**Petrol single-rotor crop spraying helicopter, unmanned**

**Who needs it**
- A firm that rents spraying machines to farms by the week. Crews change often and have little flying practice, so landings are hard and care is uneven.
- It sprays small, wet or terraced fields that a tractor can't enter.

**What it must do**
- Carry 12 kg of spray liquid and put it all out within 10 minutes (at least 1.2 litres a minute), over a band 4 m wide.
- Fly 20 minutes on one filling of petrol.
- Stand with its rotor still while the engine idles.
- Keep its rotors turning if the engine stops, so it can be set down.
- Damp its own pitch and roll, so a short lapse of the electronics doesn't tip it over.
- Keep its balance as the load runs out.

**Size and mass**
- Main rotor no more than 2.4 m across, for take-off from farm tracks.
- Packed for a van: 2.4 m long, 0.9 m wide, 1.1 m high.
- Dry mass at most 25 kg, for two people to lift.

**Use and surroundings**
- Landings at 3 g with a full tank.
- Spray mist, dust and petrol; hosed down daily.
- The firm's 38 mm filling spout must enter the spray tank with all covers on.
- Parts that break in a tip-over are changed one by one, with hand tools.

**Making**
- 120 a year.
- The maker is a light-engineering workshop. It doesn't lay up fibre composites.

**Design reasoning**

## What 12 kg of liquid asks of the rotor

I budget 18.3 kg dry. Metal and wood where others would use laminates may bring that to 21 kg, so with 12 kg of spray and 1.2 kg of petrol I size for 34 kg, or 334 N.

A 2.15 m rotor sweeps 3.63 m². The induced speed is √(334 / (2 × 1.225 × 3.63)) = 6.1 m/s, so ideal power is 2.0 kW, and about 3.4 kW at 60 % efficiency. At 1,300 rpm that is 25 N m. A 1.8 m rotor would need 4.1 kW. A bought 80 cc boxer two-stroke gives 5.5 kW at 9,900 rpm. Losing a tenth on the way, it offers the mast 36 N m at most.

A 3 g landing puts 34 × 9.81 × 3 / 4 = 250 N on each leg, or 500 N if one skid takes it all.

## Where things sit, and what lost

| Choice | Taken | Rejected, and why |
|---|---|---|
| Spray tank | One, centred under the mast | Behind the mast: 12 kg at 200 mm shifts the balance by 24 N m as it empties |
| Frame | Two 3 mm plates, 76 mm apart, with blocks between | Welded tubes: every bearing seat must be machined after welding |
| Speed reduction | Belt, then gears | One belt: 25 teeth on the engine need 190 on the mast, a 302 mm wheel and a window of about 300 mm in each plate |
| Tail drive | Twisted toothed belt in the boom | Shaft: two bevel pairs, each in its own oil-tight case |
| Steadying | Bar with paddles above the blades | Gyros alone: little damps the rotor when they lapse |
| Main blades | Spruce with a steel nose weight | Solid aluminium: about 1.8 kg each pulls 20 kN, over the thrust bearing's 15 kN |

## From 9,900 rpm to 1,300

A 25 mm wide belt runs from 25 to 40 teeth, then a 17-tooth pinion drives 81 teeth, 7.6 to 1 in all. The gears run in oil, with both lower shaft seats in one milled case so that their centres hold. Slots let the engine shift by 8 mm to tension the belt. Dowelled ties make its lower bearing shift with it.

Three shoes form the clutch. Each weighs about 25 g, centred 17 mm out, and pulls 42 N at 3,000 rpm, where the garter spring holds it with about 47 N. Idle is 2,500 rpm. A roller freewheel in the layshaft pulley is good for 28.5 N m against the engine's 8.5. The clutch slips at 16 × 1.6 = 26 N m there at most, so close that its grip must be measured before release. Since the tail belt starts on the same layshaft, both rotors turn on when the engine stops.

At the gear and at the rotor hub, the M5 cross bolt through the 15 mm mast sees 36 N m / 15 mm = 2.4 kN on each shear face, 190 MPa even on its thread core.

## A head that steadies itself

A blade of about 575 g, centred 0.6 m out, pulls 0.575 × 0.6 × 136² = 6.4 kN; with its grip, 7 kN. The M6 screw in the spindle's end is the narrowest link: 7,000 / 20.1 = 348 MPa, for a class 12.9 screw. Aluminium plates bonded to the wooden root spread the pull over about 7,500 mm², 0.9 MPa. The root is round, so the blade folds 92 degrees either way.

Mixing levers add the bar's tilt to the swashplate's. For a blade at 20 degrees I allow 2 N m. That is 53 N on its 38 mm arm and 28 N at the swashplate. If one servo took both rods, it would need 1.1 N m on its 20 mm horn. It is rated at 1.2 and stalls at 3.5.

## Holding the nose straight

The tail shaft stands 1.3 m behind the mast, so the tail must push 25 / 1.3 = 19 N in hover and 28 N at full power. Two blades of 185 mm radius at 6,190 rpm do that at a mean lift coefficient of about 0.7, which leaves little for gusts at full power. A gust could then swing the machine round into its crew, so the tail blades must become wider; the chord has still to be worked out, and the wider, heavier blades will load their grips, M3 end screws and servo more, the servo by about the cube of the chord, so all three must be checked with it. Each blade pulls about 1 kN. With its grip I allow 1.8 kN, 358 MPa in the M3 end screw.

Turning both blades to 25 degrees takes about 64 N at the slider. The servo's rated 0.8 N m on a 12 mm horn, doubled by the forked lever, gives 133 N. In the 32 × 1.5 mm boom, 28 N at 1.03 m makes 28 MPa.

## Pieces at 120 a year

| Pieces | Material | Process and what it asks |
|---|---|---|
| Side plates, engine ties | aluminium 6061-T6 | Laser cut; flat, small holes tapped in a jig |
| Gear case, bearing blocks | aluminium 6061-T6 | Milled; round inner corners |
| Hub, grips, levers, swash rings | aluminium 7075-T6 | Milled or turned from bar |
| Main gear, layshaft | case-hardening steel 16MnCr5 | Hobbed, hardened, ground |
| Mast | stainless steel 420 | Bought ground tube, cross reamed |
| Leg hoops | aluminium 7075-T6 | Bent soft, then aged |
| Main blades | spruce | Routed from both sides |
| Tail blades | PA6-GF30 | Injection moulded; even walls, draft |
| Canopy, boom fairing | ASA | Vacuum formed in halves; no undercuts |
| Spray and fuel tanks | HDPE | Rotationally moulded; rounded, even wall |
| Feet, cowls, fan, elbows | PA12 | Sintered from powder; no tooling |
| Link rods | stainless steel 304 | Cut wire, rolled threads |
| Exhaust | stainless steel 304 | Bent, spun and welded |

Engine, starter, generator, servos, pump, nozzles, belts, bearings and radios are bought.

## Liquid, current and heat

Four tips of 0.35 l/min stand 500 mm apart, fed by a 2.5 l/min pump. Liquid passes a three-way valve under the tank, so the tank can also be drained.

The generator gives 150 W for loads of 7 to 9 A. If it fails, the 3.3 Ah battery lasts about 17 minutes with a fifth held back. The power board stands in a closed box on rubber, its leads leaving through foam. The tail servo's lead runs in clips under the fairing.

The silencer hangs above the pump. A bright sheet between them clears the drum by 6.5 mm and stands on 6 mm phenolic spacers.

## Building and mending

Gear case and engine are built aside and laid on the left plate. Both belts go on before the bearing blocks that would shut them in; the right plate then closes the frame. Swashplate and head follow. The boom slides over the tail belt and tensions it in its clamps. Exhaust, electronics, legs, spray gear, tank, covers, tail rotor and blades come last.

Skids, feet, spray arms and blades each come off with their own screws. Before a leg hoop comes off, the tank straps must be unscrewed from it, and the front hoop's screws also release the pump bracket. Eight tapping screws hold the fairing halves to the front and middle formers, and the cowl's two hold them at the rear; bonded on, they would be lost with a bent boom, antennas and all. To change the boom, the tail case is opened and the belt freed from its rear pulley. Each canopy half is held at its lower edge by two knobs, and along the seam by straps with small screws.

## Against the brief

| Target | Verdict |
|---|---|
| 12 kg of liquid | Lift met by calculation; the tank's 12 litres to be measured on the first moulding |
| 1.2 l/min | Met: 1.4, so 12 litres last 8.6 minutes |
| 4 m band | To be tested |
| 20 minutes' flight | To be tested; 1.6 litres should last about 30 |
| Rotor still at idle | To be tested; only about 600 rpm lie between idle and grip |
| Rotors turn on without the engine | Met by the freewheel; the descent to be tested |
| Damps itself | To be tested |
| Balance as it empties | Met for the spray, whose tank is centred on the mast; the petrol, 192 mm behind it, shifts the balance by 2.3 N m, which the swashplate must trim |
| Rotor under 2.4 m | Met: 2.15 m |
| Van size | Met: 2.09 × 0.71 × 0.94 m, blades folded back, spray arms off, stabiliser bar tipped to its stop |
| Dry mass 25 kg | Met: 18.3 kg budgeted, 21 at worst |
| 3 g landing | To be drop tested; the leg hoop sees 250 N × 212 mm / 208 mm³ = 255 MPa at the holes that hold it to the frame, and on one skid 500 N × 185 mm / 224 mm³ = 413 MPa at the tank straps' holes, where 7075-T6 yields at about 500 |
| Wash-down, dust, petrol | To be tested |
| 38 mm spout | Met: the neck is 44 mm at its narrowest and leans out on the right, so the spout passes the canopy's edge by 8 mm |
| Single parts, hand tools | Met for leg hoops, skids, feet, spray arms and blades, and for the welded tail skid, which comes off whole once the cowl is off: 2 posts × 2 screws = 4 M3 screws. Met for the boom too, once canopy, cowl, fairing and tail case are off: the fairing is screwed to its formers, which come bonded to a spare boom. Paddles, stabiliser bar and rotor spindle unscrew too. Not shown for the mast: whether a key reaches its two cross bolts between the side plates has to be worked out |
| 120 a year, no fibre lay-up | No piece is laid up; the hours per machine must be worked out to show that the workshop can make 120 |

I accept one weak spot: metal and wood cost mass. Two more stay open. The two rotor discs lie only 40 mm apart, seen from above, so how far boom and mast bend in a 3 g landing must be worked out. The pump sits under a hot drum, so its temperature behind the sheet must be worked out and measured. A fourth I don't accept: the tail has little thrust to spare at full power.

I haven't yet drawn the new tail blades into the model that follows. They hold up its release.

design.py (build123d, millimetres) builds the pieces and their assembly, and ends with product, the parts list, where each made piece names the folder of its shop programs. Part 1 of 5:

FILE: design.py
"""Petrol single-rotor crop spraying helicopter. x runs forward from the mast, y to the left, z up from the skids' underside."""
import math
from collections import namedtuple
from contextlib import contextmanager
from functools import cache
from itertools import combinations

from build123d import *


X, Y, Z = Vector(1, 0, 0), Vector(0, 1, 0), Vector(0, 0, 1)
SIDES = (-1, 1)  # right, left
PITCH = {2.5: 0.45, 3: 0.5, 4: 0.7, 5: 0.8, 6: 1.0}  # ISO coarse threads
CLEAR = {3: 3.4, 4: 4.5, 5: 5.5, 6: 6.6}  # ISO 273 clearance holes
LEAD_IN, PRESS, LIGHT_PRESS, BOND_GAP = 0.4, 0.02, 0.01, 0.03  # the light press is for thin bearing rings, the gap for retaining compound
BEARINGS = {"6002": (15, 20.4, 32, 9), "6001": (12, 17.1, 28, 8), "6800": (10, 12.9, 19, 5), "6801": (12, 14.9, 21, 5), "685": (5, 6.9, 11, 5),
            "6806": (30, 33.8, 42, 7), "6904": (20, 25.5, 37, 9), "F688": (8, 10.6, 16, 5)}  # bore, inner ring, outside, width
F688_FLANGE, SEAL_WIDE = 1.1, 5
SEALS = {"mast low": (20, 35), "mast high": (25, 35), "layshaft low": (25, 40), "layshaft high": (15, 24)}  # ISO 6194 lip seals: shaft, seat

# ---- Frame: two side plates with blocks between them
HALF_GAP, PLATE, BLOCK = 38, 3, 12
PLATE_OUT = HALF_GAP + PLATE
PLATE_OUTLINE = [(-200, 223), (212, 223), (212, 268), (250, 305), (492, 380), (492, 404), (380, 404), (372, 416), (254, 416), (254, 355), (148, 355), (148, 424),
                 (122, 432), (122, 552), (40, 576), (-48, 576), (-112, 522), (-262, 522), (-288, 480), (-288, 322), (-200, 272)]
LEAD_WINDOWS = [(70, 428, 56, 60, 10), (62, 495, 88, 30, 10), (-85, 425, 26, 88, 10)]  # x, z, width, height, corner; leads cross them
PLATE_WINDOWS = [(-24, 447, 56, 124, 10), (-205, 476, 96, 44, 10), (-55, 290, 104, 58, 10), (70, 290, 114, 58, 10), (176, 298, 62, 42, 10), (410, 376, 44, 12, 5), (-145, 306, 50, 26, 10),
                 (-50, 535, 40, 26, 10), (298, 356, 52, 30, 10), (86, 346, 40, 34, 10), (129, 383, 18, 50, 8), (-20, 243, 60, 16, 7)]
TRIM = 1.5  # rubber edging of the windows that leads and the fuel tank touch
DECK_Z, TOP_BLOCK_Z, PULLEY_BLOCK_Z, CLUTCH_BLOCK_Z = 335, 560, 489, 254
DECK_SPAN, DECK_SCREWS = (-97.5, 24), (-86, -37, 15)
TOP_BLOCK_SPAN, TOP_BLOCK_SCREWS = (-45, 22), (-37, 14)
BLOCK_SCREWS, BLOCK_LONG = (-11, 11), 38
ENGINE_PLATE_SPAN, ENGINE_PLATE_SCREWS = (-78, 41), (-70, 0, 33)
BELT_TAKE_UP = 8  # slots in the side plates tension the main belt
TIE_THICK, TIE_DOWELS = 2, [(-16.5, DECK_Z + BLOCK / 2), (16.5, DECK_Z + BLOCK / 2), (0, CLUTCH_BLOCK_Z + BLOCK / 2)]  # ahead of the crankshaft, height
TRAY_LONG, TRAY_HIGH, TRAY_SHEET, TRAY_SCREWS, TRAY_SCREW_DROP = 126, 18, 1.5, (-48, 48), 11
TRAY_WINDOW, TRAY_WINDOW_STEP = (28, 30), 38
CLINCH = {3: (4.2, 6.3, 1.5), 4: (5.4, 7.9, 2)}  # self-clinching nuts: shank, body, height
SHOULDER_SCREWS = {5: (4, 8, 9, 4), 6: (5, 9.5, 10, 4.5), 8: (6, 11, 13, 5.5)}  # ISO 7379, by shoulder: thread, its length, head, its height
REAR_TRAY, NOSE_TRAY = (-188, 0, 522), (436, 0, 402)

# ---- Drive train
MODULE, GEAR_TEETH, PINION_TEETH, BACKLASH, GEAR_FACE = 1.5, 81, 17, 0.08, 12
LAY_X = -MODULE * (GEAR_TEETH + PINION_TEETH) / 2
GEAR_Z, GEAR_BOLT_Z, GEAR_WEB, WEB_FILLET = 354, 383, 3, 1
SUMP_R, SUMP_FLOOR, SUMP_TOP, SUMP_WALL, SUMP_SKIN, GEAR_GASKET = (64, 21), 352, 368, 3, 2, 0.5  # radii round the mast and the layshaft; it holds 60 ml of oil
LUG_R, LUG_OUT, OIL_FILLER = 4, 4.5, (0, -50)
MAST_D, MAST_BORE, MAST_FOOT, MAST_TOP, COLLAR_BOLT_Z = 15, 9, 309, 737, 318
SHAFT_D, KEY_W, KEY_TOP = 12, 4, 7.8  # DIN 6885 key 4 x 4
ENGINE_X, PULLEY_Z, PULLEY_LONG, PULLEY_FLANGE, FLANGE_FLARE = 190, 270, 29, 1.5, 0.6
Belt = namedtuple("Belt", "pitch wide back pitch_line deep root_r tip_r flank")  # the last four give the pulley's groove
MAIN_BELT = Belt(5, 25, 1.6, 0.57, 2.16, 1.6, 0.48, 6)  # HTD 5M, ISO 13050
TAIL_BELT = Belt(3, 9, 1.1, 0.38, 1.28, 0.91, 0.3, 12)  # HTD 3M, ISO 13050
ENGINE_PULLEY_TEETH, LAY_PULLEY_TEETH, TAIL_PULLEY_TEETH = 25, 40, 24
TAIL_BELT_Z, TAIL_PULLEY_FACE, TAIL_FLANGE_D, TAIL_FLANGE_THICK = 470, 12, 27, 2
PULLEY_HUB_D, PULLEY_HUB_FLATS, PULLEY_BOLT, PULLEY_NOSE = 17, 15, 13, 17  # of the tail pulleys; the last two from the middle of the belt
IDLER_X, IDLER_D, IDLER_LONG, IDLER_PINCH, IDLER_TILT, IDLER_SCREWS = LAY_X - 40, 18, 12, 5.5, (10, 16), (447, 457)  # tilt of the right and the left roller
FREEWHEEL, FREEWHEEL_Z, END_FLOAT = (20, 26, 26), 272, 0.2  # HFL2026: it bears 28.5 N m, the engine gives 8.5 and the clutch slips at 26 at most
PINION_Z, PINION_FACE = GEAR_Z - 1, GEAR_FACE + 2
JOURNALS = [(FREEWHEEL[0], FREEWHEEL_Z - END_FLOAT, PINION_Z - 0.5), (SEALS["layshaft high"][0], PINION_Z + PINION_FACE + 2.5, SUMP_TOP + 10), (SHAFT_D, SUMP_TOP + 10, PULLEY_BLOCK_Z + 8)]  # of the layshaft: diameter, from, to
DRUM_Z, DRUM_BORE, DRUM_LONG, DRUM_SCREW_R = PULLEY_Z + PULLEY_LONG, 58, 26, 13.8
FLANGE_SCREW_R = {ENGINE_PULLEY_TEETH: DRUM_SCREW_R, LAY_PULLEY_TEETH: 23}
SHOE_Z, SHOE_LONG, SHOE_PIVOT_R, SHOE_SPAN, SHOE_HEEL, SHOE_SWING, SPRING_SEAT_R, LINER = 305, 18, 18, 108, 24, 3, 23.5, 1.2
SHOE_PIN, CLUTCH_SPACER, DRUM_PILOT = (6, 12), 4, 1.5  # the pulley's upper bearing stands proud and centres the drum
ENGINE_Z, CRANKCASE_HIGH, CYLINDER_Z = DECK_Z + BLOCK, 84, 48  # the last two above the engine plate
ENGINE_SPIGOT, CRANK_PROUD = 2, 1  # both shoulders of the crankshaft stand proud, so what is clamped on them runs clear of the crankcase
ENGINE_SCREWS = [(x, y) for x in (-22, 22) for y in (-22, 22)]
PORT_Y, PORT_Z, PORT_SCREWS, GASKET = 72, 12, (-19, 19), 1
RING_TEETH, STARTER_TEETH, RING_Z, RING_FACE, CRANK_TOP = 96, 12, 441, 6, 455
FLYWHEEL_D, FLYWHEEL_WEB, MAGNETS, STATOR, STATOR_SCREW_R = 88, 3, (72, 80, 11), (26, 71, 12), 22  # bore, outside, height
STARTER_X, STARTER_SCREWS = -(RING_TEETH + STARTER_TEETH) / 2, (-25, 25)
FAN_D, FAN_HIGH, FAN_VANES, FAN_SCREW_R = 92, 21, 12, 17
SHROUD_R, SHROUD_TOP, SHROUD_WALL, SHROUD_SCREW_Y, SHROUD_SEAT, SHROUD_SPACER = 53, 126, 1.6, 88, 84, 6
SHROUD_DUCT, SHROUD_FLOOR, SHROUD_BUSH = (80, 216), 4, (7, 11, 2)  # the bush: shank, collar, its height
CARB_X, CARB_LONG, THROTTLE_ARM, THROTTLE_SWING = 34, 38, 20, 37.5
CARB_NIPPLE = 30  # from its flange: the petrol hose comes down well ahead of the flywheel's teeth
FUEL_TANK_AT, FUEL_TANK, FUEL_BULGE, FUEL_R, FUEL_WALL = (-192, 0, 378), (164, 75.4, 116), (138, 110, 90), 16, 2  # 1.6 litres
FUEL_NECK, FUEL_NECK_RISE, FUEL_MOUTH, FUEL_SEAL = (32, 2, 12), 10, 24, 1.6  # thread, its pitch, length; the seal is squeezed from 2
FUEL_WINDOW, FILLER_AT = (FUEL_TANK_AT[0], FUEL_TANK_AT[2], FUEL_BULGE[0] + 2 * TRIM, FUEL_BULGE[2] + 2 * TRIM, FUEL_R + TRIM), (-200, 300)

# ---- Exhaust
PIPE_D, PIPE_WALL, PIPE_R, PIPE_DIP, PIPE_DROP, PIPE_RUN, PIPE_RETURN, FLANGE = 25, 1, 37.5, 10, 37, 156, 44, 3
SILENCER_AT, SILENCER_D, SILENCER_LONG, SILENCER_WALL, DOME_HIGH, OUTLET_D = (292, 0, 210), 90, 190, 0.8, 20, 20
STAY_THICK, STAY_SADDLE, WRAP_D = 2, (130, 180), 30  # the saddle's ends, in degrees round the drum

# ---- Rotor head: u along the blades, v along the stabiliser bar, heights from the blade plane
HUB_Z, ROTOR_R, AZIMUTH, COLLECTIVE, CYCLIC = 750, 1075, 38, 5, 8
HUB_FOOT, HUB_HALF, HUB_REACH, HUB_BOLT, HUB_TOP, FORK_FLOOR = -42, 14, 32, -25, 70, 33
DAMPER, DAMPER_SQUEEZE = (10, 18, 10), 0.4
BAR_RISE, BAR_D, BAR_R, PADDLE_LONG, PADDLE_CHORD, PADDLE_THICK, PADDLE_THREAD, TEETER = 50, 5, 490, 165, 62, 10, 30, 15
SEESAW_HALF, SEESAW_WIDE, SEESAW_HIGH, STOP_D, STOP_V, PADDLE_NUT = 68, 20, 15, 4, 9, 20
LEVER, LEVER_R, FLOAT = 6, 5, 0.1  # thickness, end radius, side play
MIXER_PIVOT, MIXER_OUT, MIXER_IN, PITCH_BALL_U = 56, 38, 22, 32
CONTROL_BALL, PADDLE_ARM_WIDE, BAR_FLAT, BAR_FLAT_LONG = -38, 10, 0.5, 5  # the ball lies on the seesaw's axis; the flats lie under the arms' set screws
PADDLE_BLOCK, PADDLE_BLOCK_AHEAD, PADDLE_SLEEVE_D = (8, 22, 7), 7, 7
WASHOUT_DROP, WASHOUT_LONG, WASHOUT_SHORT, SLIDER_HALF, GUIDE_PIN_U = -65, 34, 33, 15, 11.5
SWASH_Z, SWASH_UPPER_R, SWASH_LOWER_R, SWASH_LOWER_DROP, SWASH_TRAVEL, SWASH_TILT = 635, 35, 50, -14, 10, 8
KEEPER_R = 24  # three screws with wide washers keep the swashplate's bearing in its seat
GUIDE_SCREWS, GUIDE_THICK, SPOOL_D, SPOOL_GROOVE = (-10, 10), 2, 6, 4
BALL_HALF, ROD_END_LONG, ROD_SEAT, EYE_LONG, ROD_D, JAM_NUT = 5, 15, 8, 16, 2.7, 1.5  # M3 rod ends; rods of rolling size
PIVOT_D = 5
Grip = namedtuple("Grip", "start shoulder fork bolt end barrel mouth flat cheek slot bolt_d bearing thrust waist screw backing washer")
MAIN_GRIP = Grip(41, 93.5, 126, 147, 164, 30, 42, 12, 18, 17, 8, "6800", (10, 24, 9), 13.5, 6, (13, 4), (22, 5))  # 7 kN at 1,300 rpm, on a 51100 that bears 15
TAIL_GRIP = Grip(11, 29.5, 42, 54, 62, 19, 24, 7, 10.5, 7, 5, "685", (5, 15, 4), 6.5, 3, (6, 2), (14, 1.5))  # 1.8 kN at 6,190 rpm, on an AXK0515 that bears 9
SHIM, PITCH_ARM_SCREWS, FORK_ROOT, FLAT_PAST_SCREW = 0.5, (52, 64), 1, 7
# Blade stations: radius, chord, thickness, leading edge ahead of the bolt
MAIN_BLADE = [(126, 40, 34, 20), (172, 40, 34, 20), (300, 85, 12, 22), (1040, 85, 12, 22), (ROTOR_R, 72, 8, 12)]
MAIN_TRAILING, ROOT_R, ROOT_PLATE, ROOT_PLATE_END, ROOT_PLAY = 1.6, 20.5, 2, 250, 0.1
MAIN_ROOT = MAIN_GRIP.slot - ROOT_PLAY - 2 * ROOT_PLATE  # thickness of the wood between the plates
WEIGHT_BAR, WEIGHT_TOP, WEIGHT_PLAY = (8, 5), 1.6, 0.2  # flat bar; height of its upper face over the chord
WEIGHTS = {"Nose weight": (750, 655, -13.5), "Trim weight": (30, 1010, -1)}  # length, and its middle from the mast and behind the bolt
TAIL_BLADE = [(54, 20, 4.2, 9.5), (85, 40, 4.3, 11), (170, 38, 3.6, 10), (185, 28, 2.6, 4)]
TAIL_ROOT_D, TAIL_ROOT_DRAFT, BLADE_BUSH_D = 22, 2, 8
TAIL_ROOT_CORE, TAIL_ROOT_WEB = (5.8, 9), 3  # radii of the ring that is cored out of each face
MAIN_FOLD, TAIL_FOLD = (-92.5, 92.5), (-98, 72)  # forward and back, until the blade meets the root of its fork

# ---- Servos: standard case 40 x 20, holes 48 x 10
SERVO_HOLES = [(x, y) for x in (-14, 34) for y in (-5, 5)]
SERVO_TAB, HORN_TOP, HORN, TAIL_HORN, SERVO_SWING, TAIL_SERVO_SWING = 2.5, 17.5, 20, 12, 45, 36
SIDE_SERVO, FRONT_SERVO, THROTTLE_SERVO = (-5, 535), (70, 535), (325, 395)

# ---- Boom and tail: from the tail shaft, x forward along the boom
TAIL_X, BOOM_SLOPE, BOOM_D, BOOM_WALL, BOOM_START, BOOM_END = -1300, 2, 32, 1.5, 36, 1170
TAIL_Z = TAIL_BELT_Z + (LAY_X - TAIL_X) * math.tan(math.radians(BOOM_SLOPE))
BOOM_CLAMPS, CLAMP_THICK, CLAMP_SCREW_DROP, SLIT, SLIT_RISE = (1030, 1160), 14, -22, 1.6, 3
CASE_HALF, CASE_PLATE, CASE_R, CASE_CLAMP_LONG, PINCH_DROP = 20, 3, 35, 24, -30
CASE_SCREWS = [(48, 19), (48, -19)]
SHELF_Z, SHELF_THICK, SHELF_SCREWS, TAIL_SERVO_X = 4, 8, (-30, -58), -34
TAIL_SHAFT_D, TAIL_HUB_Y, TAIL_AZIMUTH, TAIL_PITCH, TAIL_HUB_BOLT = 8, -88, 42, 7.5, 13
TAIL_BALL_U, TAIL_BALL_V, SLIDER_RISE, SLIDER_THICK, TAIL_TRAVEL, SLEEVE_LONG = 20, TAIL_GRIP.flat + BALL_HALF, 51, 7, 3.6, 28
FORK_HALF, FORK_REACH, FORK_WIDE, FORK_POST, FORK_POST_SCREWS = 17.5, -(TAIL_SERVO_X + TAIL_HORN), 10, 9, (-7, 7)  # the lever's pivot and its ball lie equally far from the shaft
SPIDER_RISE = round(EYE_LONG + JAM_NUT + ROD_END_LONG + TAIL_BALL_V * math.sin(math.radians(TAIL_PITCH)), 2)  # a tail link is screwed up solid
STRUT_POSTS, STRUT_D, STRUT_SLEEVE = [(-27, -24), (44, -48)], 6, (10, 80, 48)  # the sleeve: diameter, length, from the strut's top
STRUT_RAKE, STRUT_LONG, STRUT_HOOK, BRACE_RAKE = 32, 186, (88, 24, 12), 3  # the hook: angle, radius, end

# ---- Landing gear
TRACK, SKID_D, SKID_WALL, FOOT_X, LEG_LEAN = 500, 16, 1, 205, 10
SKID_REAR, SKID_FRONT, SKID_R = (-275, 35, 55), (228, 58, 48), 100  # where the bend starts, its angle, the straight after it
LEG_WIDE, LEG_THICK, LEG_FOOT, LEG_KNEE, LEG_TOP, KNEE_ANGLE, LEG_R, LEG_BOLT = 25, 8, 11, 146, 211, 66, 30, 23
CROSS_BAR_HIGH, CROSS_BAR_SCREWS, CROSS_BAR_RISE, HOOP_SCREWS = 18, (-6, 6), 13, (-19, 19)

# ---- Spray system
TANK, TANK_Z, TANK_CORNER, TANK_EDGE, TANK_WALL = (306, 410, 130), 155, 100, 52, 3
NECK_AT, NECK_TILT, NECK_D, NECK_SEAT, NECK_LONG, MOUTH_D, SUMP_DROP, SENSOR_Y, BREATHER_X = (0, -138, 45), 25, 80, 42, 70, 50, 13, 110, 45
STRAP_Y, STRAP_WIDE, STRAP_THICK, STRAP_EAR, STRAP_GROOVE, STRAP_PAD = 65, 20, 1.2, 24, 1.5, 3
SPRAY_X, SPRAY_Z, SPRAY_D, SPRAY_HALF, ARM_D, ARM_LONG, ARM_RISE, NOZZLE_STEP, BAR_CLAMP_SCREWS = -132, 242, 16, 320, 10, 440, 2, 500, (-16, 16)
ELBOW_BOLTS, ARM_SEAT = (-13, 22), 4  # along the bar and along the arm, from the elbow's corner
VALVE_BODY, VALVE_PLUG, VALVE_BORE = (30, 12), 16, 6.5
HOSE_HOLE, MANIFOLD_Y, GROMMET_D, GROMMET_LIP = (SPRAY_X, 268), 110, 20, 2
PUMP_X, PUMP_Z, PUMP_SCREWS, BRACKET_THICK, BRACKET_WIDE = 284, 148, [(x, y) for x in (-28, 28) for y in (-22, 22)], 3, 60
HEAT_SHIELD = (76, 152, 1.5)

SEAM = 0.25  # each formed half stops this far from the middle
CANOPY_WALL, CANOPY_ROUND, CANOPY_SIDE, CANOPY_REAR, CANOPY_LOW, CANOPY_TOP = 1.5, 7, 165, -362, 300, 668
FLANK = CANOPY_SIDE - CANOPY_ROUND
CANOPY_POD = [(-380, 76, 462), (-380, 80, 280), (-380, -9, 470), (-380, -9, 280), (-87, FLANK, 517), (-120, FLANK, 280), (230, FLANK, 438), (270, FLANK - 12, 305), (240, FLANK, 285),
              (-45, 98, 555), (-45, -9, 560), (235, 88, 524), (568, 42, 444), (594, -9, 447), (590, -9, 398), (562, 40, 393), (240, -9, 280), (235, -9, 531)]
CABIN_RIDGE = [(-380, 493), (-232, 594), (-98, 637), (160, 650), (340, 586), (585, 452)]
CABIN_EAVES, ROOF_FALL = (42, 62, 68, 66, 58, 30), 12
CABIN_FOOT = [(-380, 72, 462), (-11, 108, 552), (-11, 108, 470), (-380, 60, 440), (-380, -9, 440), (584, -9, 430), (560, 34, 436)]
COLLAR = [(-105, -9, 600), (-92, 50, 600), (60, 62, 600), (118, 30, 600), (125, -9, 600), (-46, -9, 680), (-36, 40, 680), (35, 48, 680), (62, 22, 680), (66, -9, 680)]
SCOOP = [(36, 172, 451), (228, 172, 394), (270, 166, 332), (206, 157, 381), (150, 190, 400)]
LAMP, LAMP_DEEP = [(300, 423), (528, 431), (492, 392), (296, 342)], 7
INTAKE, INTAKE_R, MESH = [(312, 412), (506, 420), (490, 401), (309, 355)], 4.5, (5, 7, 0.5)  # in the lamp's floor; the mesh: hole, pitch, thickness
CANOPY_EDGE = [(CANOPY_REAR, 378), (-194, 327), (215, 317), (262, CANOPY_LOW)]
LOUVRE_WIDE = 11
LOUVRES = [((-257, 392), (-243, 374)), ((-257, 423), (-208, 364)), ((-257, 455), (-193, 379)), ((-235, 464), (-177, 397)), ((-204, 463), (-168, 422)), ((-172, 461), (-160, 448)),
           ((4, 533), (33, 508)), ((48, 523), (78, 497)), ((92, 513), (124, 485)), ((138, 503), (170, 475))]
POSTS, POST_Z, LATCH_PAD, TABS = (-29, 148), 331, (36, 28, 2), (-127, 200)
RIDGE_LATCHES, NOSE_LATCHES, LATCH_SCREW_Y, BEACON = [(0, 0.22), (0, 0.92), (1, 0.8)], [(3, 0.6), (4, 0.85)], 15, (1, 0.38)  # roof facet, share of its length
SPIGOT_D, LAP_HALF, LAP_THICK = 8, 6, 2.4
LAPS = {"Rear lap": (-355, -112, 450, CANOPY_TOP), "Roof lap": (130, 339, 450, CANOPY_TOP), "Nose lap": (340, 650, 436, CANOPY_TOP), "Chin lap": (340, 590, 302, 410)}  # from x to x, from z to z

# ---- Boom fairing and tail cowl
FAIRING, FAIRING_WALL = [(-300, 412, 89), (-1212, 498, 33.5)], 1.2  # x, height of the centre, radius
FORMERS, FORMER_THICK = (-335, -760, -1201), 10
FAIRING_SCREWS = (-65, 65)  # in the front and middle formers, in degrees up from the middle of each half
CLIPS, CLIP_LONG, STUB_X = (-472, -645, -812, -978, -1130), 80, -310
MOUNTS = {"Compass": (-680, 548, 34), "Data link": (-580, 542, 42), "Satellite antenna": (-464, 538, 78)}  # x, top, length
COWL_WALL, COWL_ROUND, COWL_FRONT, COWL_SIDE = 1.5, 5, -1180, 36
COWL_BODY = [(-1170, 31, 478), (-1170, 31, 516), (-1170, 17, 463), (-1170, 17, 531), (-1170, -7, 463), (-1170, -7, 531), (-1260, 31, 478), (-1260, 31, 535), (-1300, 28, 555), (-1300, -7, 560),
             (-1300, 24, 476), (-1300, -7, 474), (-1372, 26, 494), (-1372, 26, 556), (-1404, 10, 505), (-1403, 8, 578), (-1404, -7, 505), (-1403, -7, 580)]
COWL_FIN = [(-1400, 1, 550), (-1345, 9, 550), (-1284, 1, 550), (-1397, 1, 702), (-1366, 1, 702), (-1400, -7, 550), (-1284, -7, 550), (-1397, -7, 702), (-1366, -7, 702)]
COWL_KEEL = [(-1310, 26, 485), (-1232, 26, 485), (-1246, 25, 456), (-1284, 22, 438), (-1310, -7, 485), (-1232, -7, 485), (-1246, -7, 456), (-1284, -7, 438)]

# ---- Electrics
BOARD, BOARD_AT, BOARD_HOLES, STANDOFF = (110, 84, 1.6), (62, 428), [(x, y) for x in (-50, 50) for y in (-37, 37)], 8
IGNITION_AT, RELAY_AT, REGULATOR_AT, BOX_SCREWS, SWITCH_AT = (300, 358), (70, 385), (60, 246), (-36, 36), (-70, 243)
BOBBIN, BOX, BOX_WALL, LID_SPACER, FOAM_SQUEEZE = (8, 8), (118, 92), 1.5, 20, 1  # the bobbin: diameter, height
BOARD_RISE = BOBBIN[1] + BOX_WALL + STANDOFF
LID_RISE = BOARD_RISE + BOARD[2] + LID_SPACER
BATTERY, FOAM = (106, 50, 46), 3
SOCKETS = {"left servo": (-38, 35, 3), "right servo": (-25, 35, 3), "front servo": (-12, 35, 3), "tail servo": (1, 35, 4), "throttle servo": (14, 35, 3), "ignition": (26.5, 35, 4),
           "generator": (39, 33, 5), "battery": (48, 20, 6), "controller": (-49, 0, 6), "switch": (48, -20, 5), "pump": (34, -34, 5), "relay": (18, -35, 3), "level": (6, -35, 3),
           "fuel": (-6, -35, 3), "beacon": (-18, -35, 3)}  # on the board: forward, up; the lead's diameter
LID_SLOTS = [(-0.5, 34, 88, 13), (7, -34.5, 66, 12), (-49, 0, 10, 28), (48, 20, 9, 13), (48, -20, 9, 13)]  # the plugs pass through them: forward, up, long, high


# ================================================================ Features that many pieces share
Bore = namedtuple("Bore", "kind d at along depth through")


def sin(a):
    return math.sin(math.radians(a))


def cos(a):
    return math.cos(math.radians(a))


def polar(r, a, z=0.0):
    return Vector(r * cos(a), r * sin(a), z)


def at(origin, z=Z, x=None):
    """The place whose origin, z axis and x axis are given."""
    return Location(Plane(Vector(origin), x_dir=x, z_dir=z))


def point(place, *p):
    return (place * Location(Vector(*p))).position


def way(place, v):
    return point(place, v) - place.position


def drill(d, start, along, depth, through=True):
    return Bore("drill", d, Vector(start), Vector(along).normalized(), depth, through)


def tap(d, start, along, depth, through=False):
    return Bore("tap", d, Vector(start), Vector(along).normalized(), depth, through)


def ream(d, start, along, depth, through=True):
    return Bore("ream", d, Vector(start), Vector(along).normalized(), depth, through)


def seat(d, start, along, depth, through=False):
    """A bored, flat-bottomed seat with a lead-in."""
    return Bore("seat", d, Vector(start), Vector(along).normalized(), depth, through)


def bore_solid(b):
    r, air = b.d / 2, 3 if b.kind != "seat" else 0.01
    mouth = [(r + LEAD_IN, -air), (r + LEAD_IN, 0), (r, LEAD_IN)] if b.kind == "seat" else [(r, -air)]
    floor = [(r, b.depth), (0, b.depth)]
    if not b.through and b.kind in ("tap", "ream"):  # the drill goes deeper than the tap or reamer
        core, extra = (r - PITCH[b.d] / 2, 2 * PITCH[b.d]) if b.kind == "tap" else (r - 0.05, 1)
        floor = [(r, b.depth), (core, b.depth), (core, b.depth + extra), (0, b.depth + extra)]
    side = Face(Wire.make_polygon([(x, 0, z) for x, z in [(0, -air), *mouth, *floor]]))
    return Solid.revolve(side, 360, Axis.Z).moved(at(b.at, b.along))


def drilled(blank, holes=(), profile=None):
    """The blank with its holes. The piece remembers blank, holes and turned profile for its programs."""
    with BuildPart() as piece:
        add(blank)
        for hole in holes:
            add(bore_solid(hole), mode=Mode.SUBTRACT)
    part = piece.part
    part.blank, part.holes, part.profile = blank, list(holes), profile
    return part


def stepped(start, outside, inside=(), edge=LEAD_IN, sharp=()):
    """Half section (r, z) of a round piece with its edges broken, but for those at the heights in sharp.
    Each step is (diameter, the z at which it ends), or (from, to, z) for a taper."""
    def run(steps):
        points, z = [], start
        for *d, end in steps:
            points += [(d[0] / 2, z), (d[-1] / 2, end)]
            z = end
        return points
    ring = run(outside) + run(inside or [(0, outside[-1][-1])])[::-1]
    ring = [Vector(p) for p, q in zip(ring, ring[1:] + ring[:1]) if p != q]
    section = []
    for before, corner, after in zip(ring[-1:] + ring, ring, ring[1:] + ring[:1]):
        a, b = corner - before, after - corner
        size = round(min(edge, a.length / 4, b.length / 4), 2)
        left = start < corner.Y < outside[-1][-1] if tuple(corner)[:2] in run(inside) else corner.Y in sharp
        square_outer = a.normalized().cross(b.normalized()).Z > 0.99 and corner.X > 0 and size > 0 and not left
        section += [corner - a.normalized() * size, corner + b.normalized() * size] if square_outer else [corner]
    return [(round(p.X, 3), round(p.Y, 3)) for p in section]


def upright(profile):
    """A half section as a face in the XZ plane, to be revolved about Z."""
    return Face(Wire.make_polygon([(r, 0, z) for r, z in profile]))


def turned(start, outside, inside=(), holes=(), edge=LEAD_IN, sharp=()):
    profile = stepped(start, outside, inside, edge, sharp)
    with BuildPart() as piece:
        revolve(upright(profile), Axis.Z)
    return drilled(piece.part, holes, profile)


def rod(d, start, along, length):
    return Solid.make_cylinder(d / 2, length, Plane(Vector(start), z_dir=Vector(along)))


def brick(x0, x1, y0, y1, z0, z1):
    return Solid.make_box(abs(x1 - x0), abs(y1 - y0), abs(z1 - z0), Plane((min(x0, x1), min(y0, y1), min(z0, z1))))


def pillow(size, r, centre=(0, 0, 0)):
    """A box with all its edges rounded."""
    box = brick(*(c + s * v / 2 for c, v in zip(centre, size) for s in SIDES))
    return box.fillet(r, box.edges())


def soften(sketch, inside, outside=0.0):
    """Rounds the hollow corners of the sketch in hand, for the cutter, and its outer ones."""
    face = sketch.sketch_local.face()
    hollow, outer = [], []
    for v in face.vertices():
        around = [face.is_inside(Vector(v) + polar(0.05, a)) for a in range(3, 360, 10)]
        (hollow if sum(around) > 19 else outer if sum(around) < 17 else []).append(Vector(v))
    for corners, r in ((hollow, inside), (outer, outside)):
        if corners and r:
            fillet([v for v in sketch.vertices() if any((Vector(v) - c).length < 1e-5 for c in corners)], r)


def gear_face(module, teeth):
    """Involute spur teeth, 20 degrees, with a gap on +x."""
    pitch_r = module * teeth / 2
    base, root, tip = pitch_r * cos(20), pitch_r - 1.25 * module, pitch_r + module
    involute = lambda r: math.degrees(math.tan(math.acos(base / r)) - math.acos(base / r))
    half = lambda r: math.degrees((math.pi * module / 2 - BACKLASH) / 2 / pitch_r) + involute(pitch_r) - involute(max(r, base))
    low, edges = max(base, root), []
    radii = [low + (tip - low) * f for f in (0, 0.15, 0.4, 0.7, 1)]
    for k in range(teeth):
        mid, gap = 360 * (k + 0.5) / teeth, 360 * (k + 1) / teeth
        for s in SIDES:
            edges.append(Edge.make_spline([polar(r, mid + s * half(r)) for r in radii]))
            if low > root:
                edges.append(Edge.make_line(polar(root, mid + s * half(root)), polar(low, mid + s * half(low))))
        edges.append(Edge.make_three_point_arc(*(polar(tip, mid + s * half(tip)) for s in (-1, 0, 1))))
        edges.append(Edge.make_three_point_arc(polar(root, mid + half(root)), polar(root, gap), polar(root, 2 * gap - mid - half(root))))
    return Face(Wire(edges))


def tooth_gaps(module, teeth, z, wide):
    """What the hob takes from a blank."""
    ring = Face(Wire.make_circle(module * (teeth / 2 + 2)), [gear_face(module, teeth).outer_wire()])
    return Solid.extrude(ring.moved(Pos(0, 0, z)), Z * wide)


def pulley_d(belt, teeth):
    return round(belt.pitch * teeth / math.pi - 2 * belt.pitch_line, 2)


def pulley_face(belt, teeth):
    """The section of toothed bar: each groove has a round root, flanks that open outward, and a radius on each tip."""
    rim = pulley_d(belt, teeth) / 2
    root = X * (rim - belt.deep + belt.root_r)
    flank, inward = polar(1, belt.flank), polar(1, belt.flank - 90)
    foot = root - inward * belt.root_r
    off = foot - inward * belt.tip_r
    tip = off + flank * (math.sqrt(off.dot(flank) ** 2 + (rim - belt.tip_r) ** 2 - off.dot(off)) - off.dot(flank))
    top, land = tip + inward * belt.tip_r, tip.normalized() * rim
    crown, flip = tip + (inward + tip.normalized()).normalized() * belt.tip_r, lambda p: Vector(p.X, -p.Y)
    groove = [Edge.make_three_point_arc(flip(foot), root - X * belt.root_r, foot)]
    for side in (flip, Vector):
        groove += [Edge.make_line(side(foot), side(top)), Edge.make_three_point_arc(side(top), side(crown), side(land))]
    groove.append(Edge.make_three_point_arc(land, polar(rim, 180 / teeth), flip(land).rotate(Axis.Z, 360 / teeth)))
    return Face(Wire([edge.rotate(Axis.Z, 360 * k / teeth) for k in range(teeth) for edge in groove]))


def route(start, heading, normal, moves):
    """The centre line of a piece bent in one plane. A move is a straight's length, or (angle, radius), turning left about normal."""
    p, t, edges = Vector(start), Vector(heading).normalized(), []
    for move in moves:
        if isinstance(move, tuple):
            angle, r = move
            centre = p + normal.cross(t) * math.copysign(r, angle)
            mid, end = (centre + (p - centre).rotate(Axis((0, 0, 0), normal), angle * f) for f in (0.5, 1))
            edges.append(Edge.make_three_point_arc(p, mid, end))
            p, t = end, t.rotate(Axis((0, 0, 0), normal), angle)
        else:
            edges.append(Edge.make_line(p, p + t * move))
            p += t * move
    return Wire(edges)


def bent(path, d=0.0, wall=0.0, flat=None):
    """Rod, tube or flat bar (thickness, width) swept along path = (start, heading, normal, moves)."""
    start, heading, normal, _ = path
    with BuildPart() as piece:
        with BuildSketch(Plane(Vector(start), x_dir=normal.cross(Vector(heading)), z_dir=heading)):
            Rectangle(*flat) if flat else Circle(d / 2)
            if wall:
                Circle(d / 2 - wall, mode=Mode.SUBTRACT)
        sweep(path=route(*path))
    return piece.part


def setback(angle, r):
    """From a bend's start to the corner of its two straights."""
    return r * math.tan(math.radians(abs(angle)) / 2)


@cache
def spanned(corners):
    """The convex body between these corners."""
    points, planes = [Vector(c) for c in corners], []
    for a, b, c in combinations(points, 3):
        n = (b - a).cross(c - a)
        for normal in (n.normalized(), -n.normalized()) if n.length > 1e-6 else ():
            if max(normal.dot(p - a) for p in points) < 1e-6 and all(normal.dot(q.z_dir) < 1 - 1e-10 for q in planes):
                planes.append(Plane(a, z_dir=normal))
    facets = []
    for plane in planes:
        flat = [p for p in points if abs(plane.z_dir.dot(p - plane.origin)) < 1e-6]
        middle = sum(flat, Vector()) / len(flat)
        facets.append(Face(Wire.make_polygon(sorted(flat, key=lambda p: math.atan2((p - middle).dot(plane.y_dir), (p - middle).dot(plane.x_dir))))))
    return Solid(Shell(facets))


def faceted(corners, radius):
    """That body grown by radius, so that its creases are rounded."""
    return spanned(tuple(tuple(c) for c in corners)).offset_3d(None, radius, kind=Kind.ARC)


BOOM = Pos(TAIL_X, 0, TAIL_Z) * Rot(0, BOOM_SLOPE, 0)
HEAD = Pos(0, 0, HUB_Z) * Rot(0, 0, AZIMUTH)
TAIL = BOOM * at((0, TAIL_HUB_Y, 0), Y, (cos(TAIL_AZIMUTH), 0, sin(TAIL_AZIMUTH)))  # z is the way of its thrust
HOOPS = [Rot(0, 0, a) * Pos(-FOOT_X, 0, SKID_D / 2) * Rot(0, LEG_LEAN, 0) for a in (0, 180)]  # rear, front
NECK = Pos(NECK_AT) * Rot(NECK_TILT, 0, 0)


# ================================================================ Canopy, fairing and tail cowl
def roof_normal(k):
    (x0, z0), (x1, z1) = CABIN_RIDGE[k:k + 2]
    return Vector(z0 - z1, 0, x1 - x0).normalized()


def roof_place(k, share):
    """On the canopy's ridge, z square to roof facet k."""
    a, b = (Vector(x, 0, z) for x, z in CABIN_RIDGE[k:k + 2])
    return at(a + (b - a) * share + roof_normal(k) * (CANOPY_ROUND / cos(ROOF_FALL)), roof_normal(k), b - a)


def latch_screw_place(k, share, side):
    return roof_place(k, share) * Rot(-side * ROOF_FALL, 0, 0) * Pos(0, side * LATCH_SCREW_Y, 0)


BEACON_LEAD = roof_place(*BEACON) * Rot(-ROOF_FALL, 0, 0) * Pos(0, LAP_HALF + 4, 0)


def cabin_corners():
    """Every roof facet falls away from the ridge by the same angle."""
    corners, last = list(CABIN_FOOT), len(CABIN_RIDGE) - 2
    for k, ((x, z), eave) in enumerate(zip(CABIN_RIDGE, CABIN_EAVES)):
        a, b = roof_normal(max(k - 1, 0)), roof_normal(min(k, last))
        mitre = (a + b) / (1 + a.dot(b))
        corners += [tuple(Vector(x, y, z) - mitre * y * math.tan(math.radians(ROOF_FALL))) for y in (-9, eave)]
    return corners


def lamp_corners():
    """The lamp-shaped recess in the cheek: a floor below the skin and sides that lean out."""
    pod = spanned(tuple(CANOPY_POD))
    middle = sum((Vector(x, 0, z) for x, z in LAMP), Vector()) / len(LAMP)
    skin, normal = max(pod.find_intersection_points(Axis(middle, Y)), key=lambda hit: hit[0].Y)
    on_skin = [Vector(x, skin.Y - (normal.X * (x - skin.X) + normal.Z * (z - skin.Z)) / normal.Y, z) for x, z in LAMP]
    outward = [normal.cross(b - a).normalized() for a, b in zip(on_skin, on_skin[1:] + on_skin[:1])]
    outward = [n if n.dot(p - skin) > 0 else -n for n, p in zip(outward, on_skin)]
    mitres = [(a + b) / (1 + a.dot(b)) for a, b in zip(outward[-1:] + outward, outward)]
    return [tuple(p + normal * (CANOPY_ROUND + 3 - LAMP_DEEP + rise) + m * (0.7 * rise - 2)) for p, m in zip(on_skin, mitres) for rise in (0, 14)]


def intake_face(corners):
    face = Face(Wire.make_polygon(corners[::-1]))
    return face.fillet_2d(INTAKE_R, face.vertices())


def mesh_place(side):
    """Behind the lamp's floor. The mesh is turned over for the other side."""
    a, b, c = (Vector(x, side * y, z) for x, y, z in lamp_corners()[:6:2])
    normal = (b - a).cross(c - a).normalized()
    out = normal * math.copysign(1, normal.Y * side)
    return at(a - out * (3 + CANOPY_WALL + 0.05 + MESH[2] * (side > 0)), side * out, b - a)


@cache
def canopy_hull(sink):
    with BuildPart() as hull:
        for corners in (CANOPY_POD, cabin_corners(), COLLAR):
            add(faceted(corners, CANOPY_ROUND - sink))
    return hull.part


@cache
def canopy_body(sink):
    """The left half as a solid, sink below its outer skin."""
    with BuildPart() as body:
        add(canopy_hull(sink))
        for corners in (SCOOP, lamp_corners()):
            add(faceted(corners, 3 + sink), mode=Mode.SUBTRACT)
    return body.part


@cache
def canopy_shell():
    with BuildPart() as shell:
        add(canopy_body(0))
        add(canopy_body(CANOPY_WALL), mode=Mode.SUBTRACT)
        add(brick(CANOPY_REAR, 700, SEAM, 200, CANOPY_LOW, CANOPY_TOP), mode=Mode.INTERSECT)
        with BuildSketch(Plane.XZ):
            Polygon(*CANOPY_EDGE, (CANOPY_EDGE[-1][0], 250), (CANOPY_REAR - 9, 250), (CANOPY_REAR - 9, CANOPY_EDGE[0][1]), align=None)
            for a, b in LOUVRES:
                SlotCenterPoint((Vector(a) + Vector(b)) / 2, b, LOUVRE_WIDE)
            add(intake_face(INTAKE))
        extrude(amount=-200, mode=Mode.SUBTRACT)
    return shell.part


def canopy_half(side):
    holes = [drill(SPIGOT_D + 0.3, (x, side * CANOPY_SIDE, POST_Z), -side * Y, 3) for x in POSTS]
    holes += [drill(CLEAR[3], p.position, way(p, -Z), 3) for p in (latch_screw_place(k, share, side) for k, share in RIDGE_LATCHES + NOSE_LATCHES)]
    holes += [drill(5, BEACON_LEAD.position, way(BEACON_LEAD, -Z), 3)] * (side > 0)
    return drilled(canopy_shell() if side > 0 else canopy_shell().mirror(Plane.XZ), holes)


def make_canopy_left():
    return canopy_half(1)


def make_canopy_right():
    return canopy_half(-1)


def make_intake_mesh():
    """Bonded behind the opening in each cheek, through which the engine breathes."""
    plane, (hole, pitch, thick) = Plane(mesh_place(1)), MESH
    corners = [plane.to_local_coords(plane.intersect(Axis((x, 0, z), Y))) for x, z in INTAKE]
    opening = intake_face([(p.X, p.Y) for p in corners])
    spots = [((k + row % 2 / 2) * pitch, row * pitch * sin(60)) for k in range(36) for row in range(-16, 16)]
    with BuildPart() as mesh:
        with BuildSketch():
            add(opening)
            offset(amount=6)
            with Locations([p for p in spots if opening.is_inside(p)]):
                Circle(hole / 2, mode=Mode.SUBTRACT)
        extrude(amount=thick, dir=Z)
    return mesh.part


def lap(name):
    """Bonded under the left half's edge, it laps the seam and carries the right half's edge"""
    rear, front, low, high = LAPS[name]
    with BuildPart() as strip:
        add(brick(rear, front, 0, LAP_HALF, low, high))
        add(canopy_hull(CANOPY_WALL + 0.1), mode=Mode.INTERSECT)
        add(canopy_hull(CANOPY_WALL + 0.1 + LAP_THICK), mode=Mode.SUBTRACT)
        mirror(about=Plane.XZ)
    return strip.part


def make_rear_lap():
    return lap("Rear lap")


def make_roof_lap():
    return lap("Roof lap")


def make_nose_lap():
    return lap("Nose lap")


def make_chin_lap():
    return lap("Chin lap")


def roof_wedge():
    """What lies under the roof, seen from a roof_place."""
    return Solid.extrude(Face(Wire.make_polygon([(-40, 0, 0), (-40, 40 * cos(ROOF_FALL), -40 * sin(ROOF_FALL)), (-40, 0, -40), (-40, -40 * cos(ROOF_FALL), -40 * sin(ROOF_FALL))])), X * 80)


def make_ridge_latch():
    """A strap across the seam."""
    with BuildPart() as latch:
        with BuildSketch(Plane.XY.offset(-8)):
            SlotOverall(42, 16, rotation=90)
        extrude(amount=12)
        add(roof_wedge().moved(Pos(0, 0, 2.5 / cos(ROOF_FALL))), mode=Mode.INTERSECT)
        add(roof_wedge().moved(Pos(0, 0, 0.1)), mode=Mode.SUBTRACT)
    tilts = [Rot(-s * ROOF_FALL, 0, 0) * Pos(0, s * LATCH_SCREW_Y, 2.5) for s in SIDES]
    return drilled(latch.part, [drill(CLEAR[3], p.position, way(p, -Z), 4) for p in tilts])


def make_screw_block():
    """Bonded under the roof, it holds the brass insert for a latch's screw"""
    return turned(0, [(16, 2), (16, 9, 5), (9, 8)], [(4, 8)], edge=0)


def make_beacon_seat():
    with BuildPart() as base:
        with BuildSketch(Plane.XY.offset(-6)):
            Circle(20)
            Circle(15, mode=Mode.SUBTRACT)
        extrude(amount=9)
        add(roof_wedge().moved(Pos(0, 0, 0.1)), mode=Mode.SUBTRACT)
    return base.part


def make_canopy_post():
    """The canopy half and its pad hang on the spigot while the knob is screwed in."""
    long = CANOPY_SIDE - CANOPY_WALL - PLATE_OUT
    end = long + CANOPY_WALL + LATCH_PAD[2] - 0.5
    return turned(0, [(12, long), (SPIGOT_D, end)], holes=[tap(4, (0, 0, 0), Z, 12), tap(4, (0, 0, end), -Z, 14)])


def make_latch_pad():
    wide, high, thick = LATCH_PAD
    with BuildPart() as pad:
        with BuildSketch():
            with Locations((0, 6)):
                RectangleRounded(wide, high, 2)
            Circle(SPIGOT_D / 2 + 0.15, mode=Mode.SUBTRACT)
        extrude(amount=thick)
    return pad.part


def make_edge_tab():
    """A grip on the lower edge, by which a canopy half is drawn off."""
    with BuildPart() as tab:
        with BuildSketch(Plane.YZ):
            Polygon((0, 0), (30, 0), (30, 2), (8, 3), (4, 8), (0, 8), align=None)
        extrude(amount=20, both=True)
    return tab.part


def fairing_at(x):
    """Height of the centre and radius."""
    (x0, z0, r0), (x1, z1, r1) = FAIRING
    share = (x - x0) / (x1 - x0)
    return z0 + (z1 - z0) * share, r0 + (r1 - r0) * share


def fairing_screw(x, side, a):
    """On the fairing's skin, z square to it."""
    across = Vector(0, side * cos(a), sin(a))
    spot, ahead = (Vector(u, 0, fairing_at(u)[0]) + across * fairing_at(u)[1] for u in (x, x + 1))
    return at(spot, (across - X * across.dot(ahead - spot)).normalized())


def fairing_body(sink, past=0.0):
    ends = [(x, *fairing_at(x)) for x in (FAIRING[0][0] + past, FAIRING[1][0] - past)]
    return Solid.make_loft([Wire.make_circle(r - sink, Plane((x, 0, z), x_dir=Y + Z, z_dir=X)) for x, z, r in ends], ruled=True)


def fairing_half(side):
    with BuildPart() as shell:
        add(fairing_body(0))
        add(fairing_body(FAIRING_WALL, past=2), mode=Mode.SUBTRACT)
        add(brick(0, -1500, side * SEAM, side * 100, 0, 700), mode=Mode.INTERSECT)
    z, r = fairing_at(FORMERS[-1])
    screws = [fairing_screw(x, side, a) for x in FORMERS[:-1] for a in FAIRING_SCREWS]
    return drilled(shell.part, [drill(3.2, (FORMERS[-1], side * r, z), -side * Y, 3), *(drill(3.2, p.position, way(p, -Z), 3) for p in screws)])


def make_fairing_left():
    return fairing_half(1)


def make_fairing_right():
    return fairing_half(-1)


def former(x):
    """A ring that sits on the boom and carries the fairing"""
    z, r = fairing_at(x)
    boom_z = TAIL_Z - (x - TAIL_X) * math.tan(math.radians(BOOM_SLOPE))
    screws = [fairing_screw(x, s, a) for s in SIDES for a in FAIRING_SCREWS if r > 45]
    with BuildPart() as ring:
        add(brick(x - FORMER_THICK / 2, x + FORMER_THICK / 2, -100, 100, 300, 600))
        add(fairing_body(FAIRING_WALL + 0.1), mode=Mode.INTERSECT)
        if r > 45:
            with BuildSketch(Plane.YZ.offset(x)):
                with Locations((0, z)):
                    Circle(r - 7)
                with Locations((0, boom_z)):
                    Circle(BOOM_D / 2 + 4, mode=Mode.SUBTRACT)
                    Rectangle(4, 4 * r, mode=Mode.SUBTRACT)
            extrude(amount=FORMER_THICK, both=True, mode=Mode.SUBTRACT)
            for p in screws:  # bosses for the fairing's screws
                add(rod(7, point(p, 0, 0, -3), way(p, -Z), 13))
        add(rod(BOOM_D + 0.3, point(BOOM, 0, 0, 0), way(BOOM, X), BOOM_END), mode=Mode.SUBTRACT)
    holes = [drill(2.3, (x, s * r, z), -s * Y, 12, False) for s in SIDES if r < 45]
    return drilled(ring.part, holes + [drill(2.3, p.position, way(p, -Z), 14, False) for p in screws])


def make_front_former():
    return former(FORMERS[0])


def make_middle_former():
    return former(FORMERS[1])


def make_rear_former():
    return former(FORMERS[2])


def make_cable_clip():
    with BuildPart() as clip:
        with BuildSketch(Plane.YZ):
            with Locations((0, -4)):
                RectangleRounded(7.4, 7.7, 1.2)
                Circle(2.5, mode=Mode.SUBTRACT)
                Rectangle(3.2, 5, align=(Align.CENTER, Align.MAX), mode=Mode.SUBTRACT)  # the lead is pressed in from below
        extrude(amount=CLIP_LONG / 2, both=True)
    return clip.part


def antenna_mount(name):
    """A table on four posts, whose feet follow the fairing."""
    x, top, long = MOUNTS[name]
    with BuildPart() as table:
        with BuildSketch(Plane.XY.offset(top)):
            with Locations((x, 0)):
                RectangleRounded(long + 10, 42, 5)
        extrude(amount=-2.5)
        with Locations((x, 0, top)), GridLocations(long, 30, 2, 2):
            Cylinder(3, 60, align=(Align.CENTER, Align.CENTER, Align.MAX))
        add(fairing_body(-2.5) & brick(x - long / 2 - 6, x + long / 2 + 6, -20, 20, 480, top))
        add(fairing_body(-0.15), mode=Mode.SUBTRACT)
    return table.part


def make_compass_mount():
    return antenna_mount("Compass")


def make_data_link_mount():
    return antenna_mount("Data link")


def make_satellite_antenna_mount():
    return antenna_mount("Satellite antenna")


def cowl_body(sink):
    with BuildPart() as body:
        for corners in (COWL_BODY, COWL_FIN, COWL_KEEL):
            add(faceted(corners, COWL_ROUND - sink))
    return body.part


@cache
def cowl_shell():
    """The left half of the tail cowl, with its fin and its keel."""
    screw = point(BOOM, SHELF_SCREWS[1], CASE_HALF + CASE_PLATE, SHELF_Z + SHELF_THICK / 2)
    z, r = fairing_at(FORMERS[-1])
    with BuildPart() as shell:
        add(cowl_body(0))
        add(cowl_body(COWL_WALL), mode=Mode.SUBTRACT)
        add(rod(11, screw, Y, 10))  # boss for the rear screw
        add(rod(10, (FORMERS[-1], r, z), Y, COWL_SIDE - r - 0.5))
        add(brick(COWL_FRONT, -1500, 0, 50, 400, 750), mode=Mode.INTERSECT)
        add(fairing_body(-0.05), mode=Mode.SUBTRACT)
        for start, heading, *_ in (strut_path(), brace_path()):
            add(rod(STRUT_D + 4, point(BOOM, start), way(BOOM, heading), 60), mode=Mode.SUBTRACT)
        add(rod(8, (-1222, 0, 450), Z, 25), mode=Mode.SUBTRACT)  # way for the servo lead
        add(rod(CLEAR[3], screw, Y, 20), mode=Mode.SUBTRACT)
        add(rod(3.2, (FORMERS[-1], r - 2, z), Y, 10), mode=Mode.SUBTRACT)
    return shell.part


def make_cowl_left():
    return cowl_shell()


def make_cowl_right():
    with BuildPart() as shell:
        add(cowl_shell().mirror(Plane.XZ))
        with BuildSketch(Plane.XZ.offset(17)):  # window for the slider, its lever and the servo's rod
            with Locations((TAIL_X, TAIL_Z)):
                Circle(CASE_R - 2)
                Polygon((0, 0), (-12, 47), (-70, 45), (-70, 20), (-30, 18), align=None)
                with Locations((FORK_REACH / 2 + 5, 0)):
                    RectangleRounded(FORK_REACH + 20, 2 * FORK_HALF + 26, 12)
        extrude(amount=30, mode=Mode.SUBTRACT)
    return shell.part


# ================================================================ Frame
def frame_screws():
    """Where (x, z) the M4 screws pass each side plate: the fixed blocks, and the two that shift with the engine."""
    fixed = [(x, DECK_Z + BLOCK / 2) for x in DECK_SCREWS] + [(x, TOP_BLOCK_Z + BLOCK / 2) for x in TOP_BLOCK_SCREWS]
    fixed += [(LAY_X + x, PULLEY_BLOCK_Z + BLOCK / 2) for x in BLOCK_SCREWS] + [(IDLER_X, z) for z in IDLER_SCREWS]
    others = [point(hoop, x, 0, LEG_TOP + LEG_THICK / 2 + CROSS_BAR_RISE) for hoop in HOOPS for x in CROSS_BAR_SCREWS]
    others += [point(BOOM, x, 0, CLAMP_SCREW_DROP) for x in BOOM_CLAMPS]
    engine_plate, clutch_block = ([(ENGINE_X + x, z + BLOCK / 2) for x in xs] for xs, z in ((ENGINE_PLATE_SCREWS, DECK_Z), (BLOCK_SCREWS, CLUTCH_BLOCK_Z)))
    return fixed + [(p.X, p.Z) for p in others], engine_plate, clutch_block


def tray_screws():
    return [(x + dx, z - TRAY_SCREW_DROP) for x, _, z in (REAR_TRAY, NOSE_TRAY) for dx in TRAY_SCREWS]

def make_side_plate():
    fixed, engine_plate, _ = frame_screws()
    servos = (SIDE_SERVO, FRONT_SERVO, THROTTLE_SERVO)
    with BuildPart() as plate:
        with BuildSketch() as outline:
            Polygon(*PLATE_OUTLINE, align=None)
            fillet(outline.vertices(), 6)
            for x, z, *size in [*PLATE_WINDOWS, *LEAD_WINDOWS, FUEL_WINDOW]:
                with Locations((x, z)):
                    RectangleRounded(*size, mode=Mode.SUBTRACT)
            with Locations((0, SUMP_FLOOR + 10)):  # the gear case stands out through this window
                RectangleRounded(116, 26, 3, mode=Mode.SUBTRACT)
            with Locations([(x + 10, z) for x, z in servos]):
                RectangleRounded(40.6, 20.6, 1, mode=Mode.SUBTRACT)
            with Locations(engine_plate + [(ENGINE_X + x, z) for x, z in TIE_DOWELS[:2]]):
                SlotCenterToCenter(BELT_TAKE_UP, CLEAR[4], mode=Mode.SUBTRACT)
            with Locations((ENGINE_X, CLUTCH_BLOCK_Z + BLOCK / 2)):
                SlotCenterToCenter(BELT_TAKE_UP + 2 * BLOCK_SCREWS[1], CLEAR[4], mode=Mode.SUBTRACT)
            for d, places in ((CLEAR[4], fixed + [(x, POST_Z) for x in POSTS]), (CLEAR[3], tray_screws()), (SPRAY_D + 0.5, [(SPRAY_X, SPRAY_Z)]), (12.3, [SWITCH_AT]),
                              (GROMMET_D, [HOSE_HOLE]), (CLEAR[5], [FILLER_AT])):
                with Locations(places):
                    Circle(d / 2, mode=Mode.SUBTRACT)
        extrude(amount=PLATE)
    tapped = [(x + dx, z + dz) for x, z in servos for dx, dz in SERVO_HOLES] + [(BOARD_AT[0] + x, BOARD_AT[1] + z) for x, z in BOARD_HOLES]
    tapped += [(x + dx, z) for x, z in (IGNITION_AT, RELAY_AT, REGULATOR_AT) for dx in BOX_SCREWS] + [(SPRAY_X + dx, SPRAY_Z) for dx in BAR_CLAMP_SCREWS]
    return drilled(plate.part, [tap(3, (x, z, PLATE), -Z, PLATE, True) for x, z in tapped])


def side_taps(xs, z=BLOCK / 2):
    return [tap(4, (x, s * HALF_GAP, z), -s * Y, 10) for x in xs for s in SIDES]


def bearing_seat(code, x=0.0):
    """A seat from above, and a shoulder under it that bears on the outer ring only."""
    _, ring, outside, wide = BEARINGS[code]
    return [seat(outside - PRESS, (x, 0, BLOCK), -Z, wide), seat(outside - 6, (x, 0, BLOCK - wide), -Z, BLOCK - wide, True)]


def block(span, screws, windows=(), high=BLOCK):
    """A block between the side plates, scalloped between its screws."""
    with BuildPart() as piece:
        with BuildSketch():
            with Locations((sum(span) / 2, 0)):
                RectangleRounded(span[1] - span[0], 2 * HALF_GAP, 2)
            for a, b in zip(screws, screws[1:]):
                if b - a > 40:
                    with Locations([((a + b) / 2, s * HALF_GAP) for s in SIDES]):
                        RectangleRounded(b - a - 14, 30, 7, mode=Mode.SUBTRACT)
            for x, long, wide in windows:
                with Locations((x, 0)):
                    RectangleRounded(long, wide, 7, mode=Mode.SUBTRACT)
        extrude(amount=high)
    return piece.part


def case_lugs():
    """Where the gear cover's screws stand, and its two dowels."""
    wheel, pinion = (r + LUG_OUT for r in SUMP_R)
    return [polar(wheel, s * a) for s in SIDES for a in (22, 68, 114, 160)] + [X * (LAY_X - pinion)], [X * wheel, X * LAY_X + polar(pinion, 120)]


def case_face(holes=False):
    """The outline of the gear case with its lugs; with holes, that of its gasket."""
    screws, dowels = case_lugs()
    with BuildSketch() as outline:
        for x, r in zip((0, LAY_X), SUMP_R):
            with Locations((x, 0)):
                Circle(r + SUMP_WALL)
        with Locations(screws + dowels):
            Circle(LUG_R)
        soften(outline, 4.2)
        if holes:
            add(sump_face(), mode=Mode.SUBTRACT)
            with Locations(screws + dowels):
                Circle(CLEAR[3] / 2, mode=Mode.SUBTRACT)
    return outline.sketch.face()


def sump_face():
    with BuildSketch() as room:
        for x, r in zip((0, LAY_X), SUMP_R):
            with Locations((x, 0)):
                Circle(r)
    return room.sketch.face()


def make_gear_deck():
    """The lower half of the oil-filled gear case. Mast and layshaft have their seats in one piece, so the gears' centres hold."""
    floor, top = SUMP_FLOOR - DECK_Z, SUMP_TOP - DECK_Z
    with BuildPart() as deck:
        add(block(DECK_SPAN, DECK_SCREWS, [(-36, 30, 36)], floor - SUMP_SKIN))
        extrude(case_face().moved(Pos(0, 0, floor - SUMP_SKIN)), amount=top - floor + SUMP_SKIN)
        extrude(sump_face().moved(Pos(0, 0, floor)), amount=top - floor, mode=Mode.SUBTRACT)
    screws, dowels = case_lugs()
    holes = [tap(3, p + Z * top, -Z, 8) for p in screws] + [ream(3 - PRESS, p + Z * top, -Z, 7, False) for p in dowels]
    for x, seal, code, under in ((0, "mast low", "6002", 22), (LAY_X, "layshaft low", "6904", 31)):  # the thrust bearing lies under the mast's shoulder
        _, _, outside, wide = BEARINGS[code]
        holes += [seat(SEALS[seal][1], (x, 0, floor), -Z, SEAL_WIDE), seat(outside - PRESS, (x, 0, BLOCK), -Z, wide), seat(under, (x, 0, 0), Z, BLOCK - wide, True)]
    return drilled(deck.part, holes + side_taps(DECK_SCREWS))


def make_gear_gasket():
    with BuildPart() as gasket:
        extrude(case_face(holes=True), amount=GEAR_GASKET)
    return gasket.part


def make_gear_cover():
    """A lid with a boss for each upper seal and one for the oil filler."""
    top, bosses = SUMP_SKIN + SEAL_WIDE, ((0, SEALS["mast high"][1]), (LAY_X, SEALS["layshaft high"][1]))
    with BuildPart() as cover:
        extrude(case_face(), amount=SUMP_SKIN)
        for x, d in bosses:
            add(rod(d + 7, (x, 0, 0), Z, top))
        add(rod(13, (*OIL_FILLER, 0), Z, 5.5))
    screws, dowels = case_lugs()
    holes = [drill(CLEAR[3], p + Z * SUMP_SKIN, -Z, SUMP_SKIN) for p in screws] + [ream(3.02, p + Z * SUMP_SKIN, -Z, SUMP_SKIN) for p in dowels] + [tap(6, (*OIL_FILLER, 5.5), -Z, 5.5, True)]
    for x, d in bosses:
        holes += [seat(d, (x, 0, top), -Z, SEAL_WIDE), seat(d - 3, (x, 0, SUMP_SKIN), -Z, SUMP_SKIN, True)]
    return drilled(cover.part, holes)


def make_mast_block():
    guide = [tap(3, (TOP_BLOCK_SPAN[0], y, BLOCK / 2), X, 7) for y in GUIDE_SCREWS]
    return drilled(block(TOP_BLOCK_SPAN, TOP_BLOCK_SCREWS, [(-27, 15, 34)]), [*bearing_seat("6002"), *side_taps(TOP_BLOCK_SCREWS), *guide])


def side_dowels(xs):
    return [ream(4 - PRESS, (x, s * HALF_GAP, BLOCK / 2), -s * Y, 7, False) for x in xs for s in SIDES]


def make_shaft_block():
    return drilled(block((-BLOCK_LONG / 2, BLOCK_LONG / 2), BLOCK_SCREWS), [*bearing_seat("6001"), *side_taps(BLOCK_SCREWS), *side_dowels([TIE_DOWELS[2][0]])])


def make_engine_tie():
    """Dowelled to the engine plate and to the block under the clutch, it keeps that bearing on the crankshaft's axis while both shift to tension the belt."""
    high, low = DECK_Z + BLOCK / 2, CLUTCH_BLOCK_Z + BLOCK / 2
    with BuildPart() as tie:
        with BuildSketch() as outline:
            Polygon((-23, high + 6), (-23, high - 8), (-17, low - 6), (17, low - 6), (39, high - 8), (39, high + 6), align=None)
            fillet(outline.vertices(), 4)
            with BuildSketch(mode=Mode.PRIVATE) as window:
                Polygon((-15, high - 10), (-10, low + 10), (13, low + 10), (30, high - 10), align=None)
                fillet(window.vertices(), 5)
            add(window.sketch, mode=Mode.SUBTRACT)
            with Locations([(x, high) for x in ENGINE_PLATE_SCREWS[1:]] + [(x, low) for x in BLOCK_SCREWS]):
                Circle(CLEAR[4] / 2, mode=Mode.SUBTRACT)
        extrude(amount=TIE_THICK)
    return drilled(tie.part, [ream(4.01, (x, z, TIE_THICK), -Z, TIE_THICK) for x, z in TIE_DOWELS])


def idler_place(side):
    """On the face that carries a guide roller, z along its axis. The roller bears on the belt's back."""
    lean = Rot(side * IDLER_TILT[side > 0], 0, 0)
    return Pos(IDLER_X, side * IDLER_PINCH, TAIL_BELT_Z) * lean * Pos(0, side * (TAIL_BELT.back / 2 + IDLER_D / 2 + 0.06), -IDLER_LONG / 2)
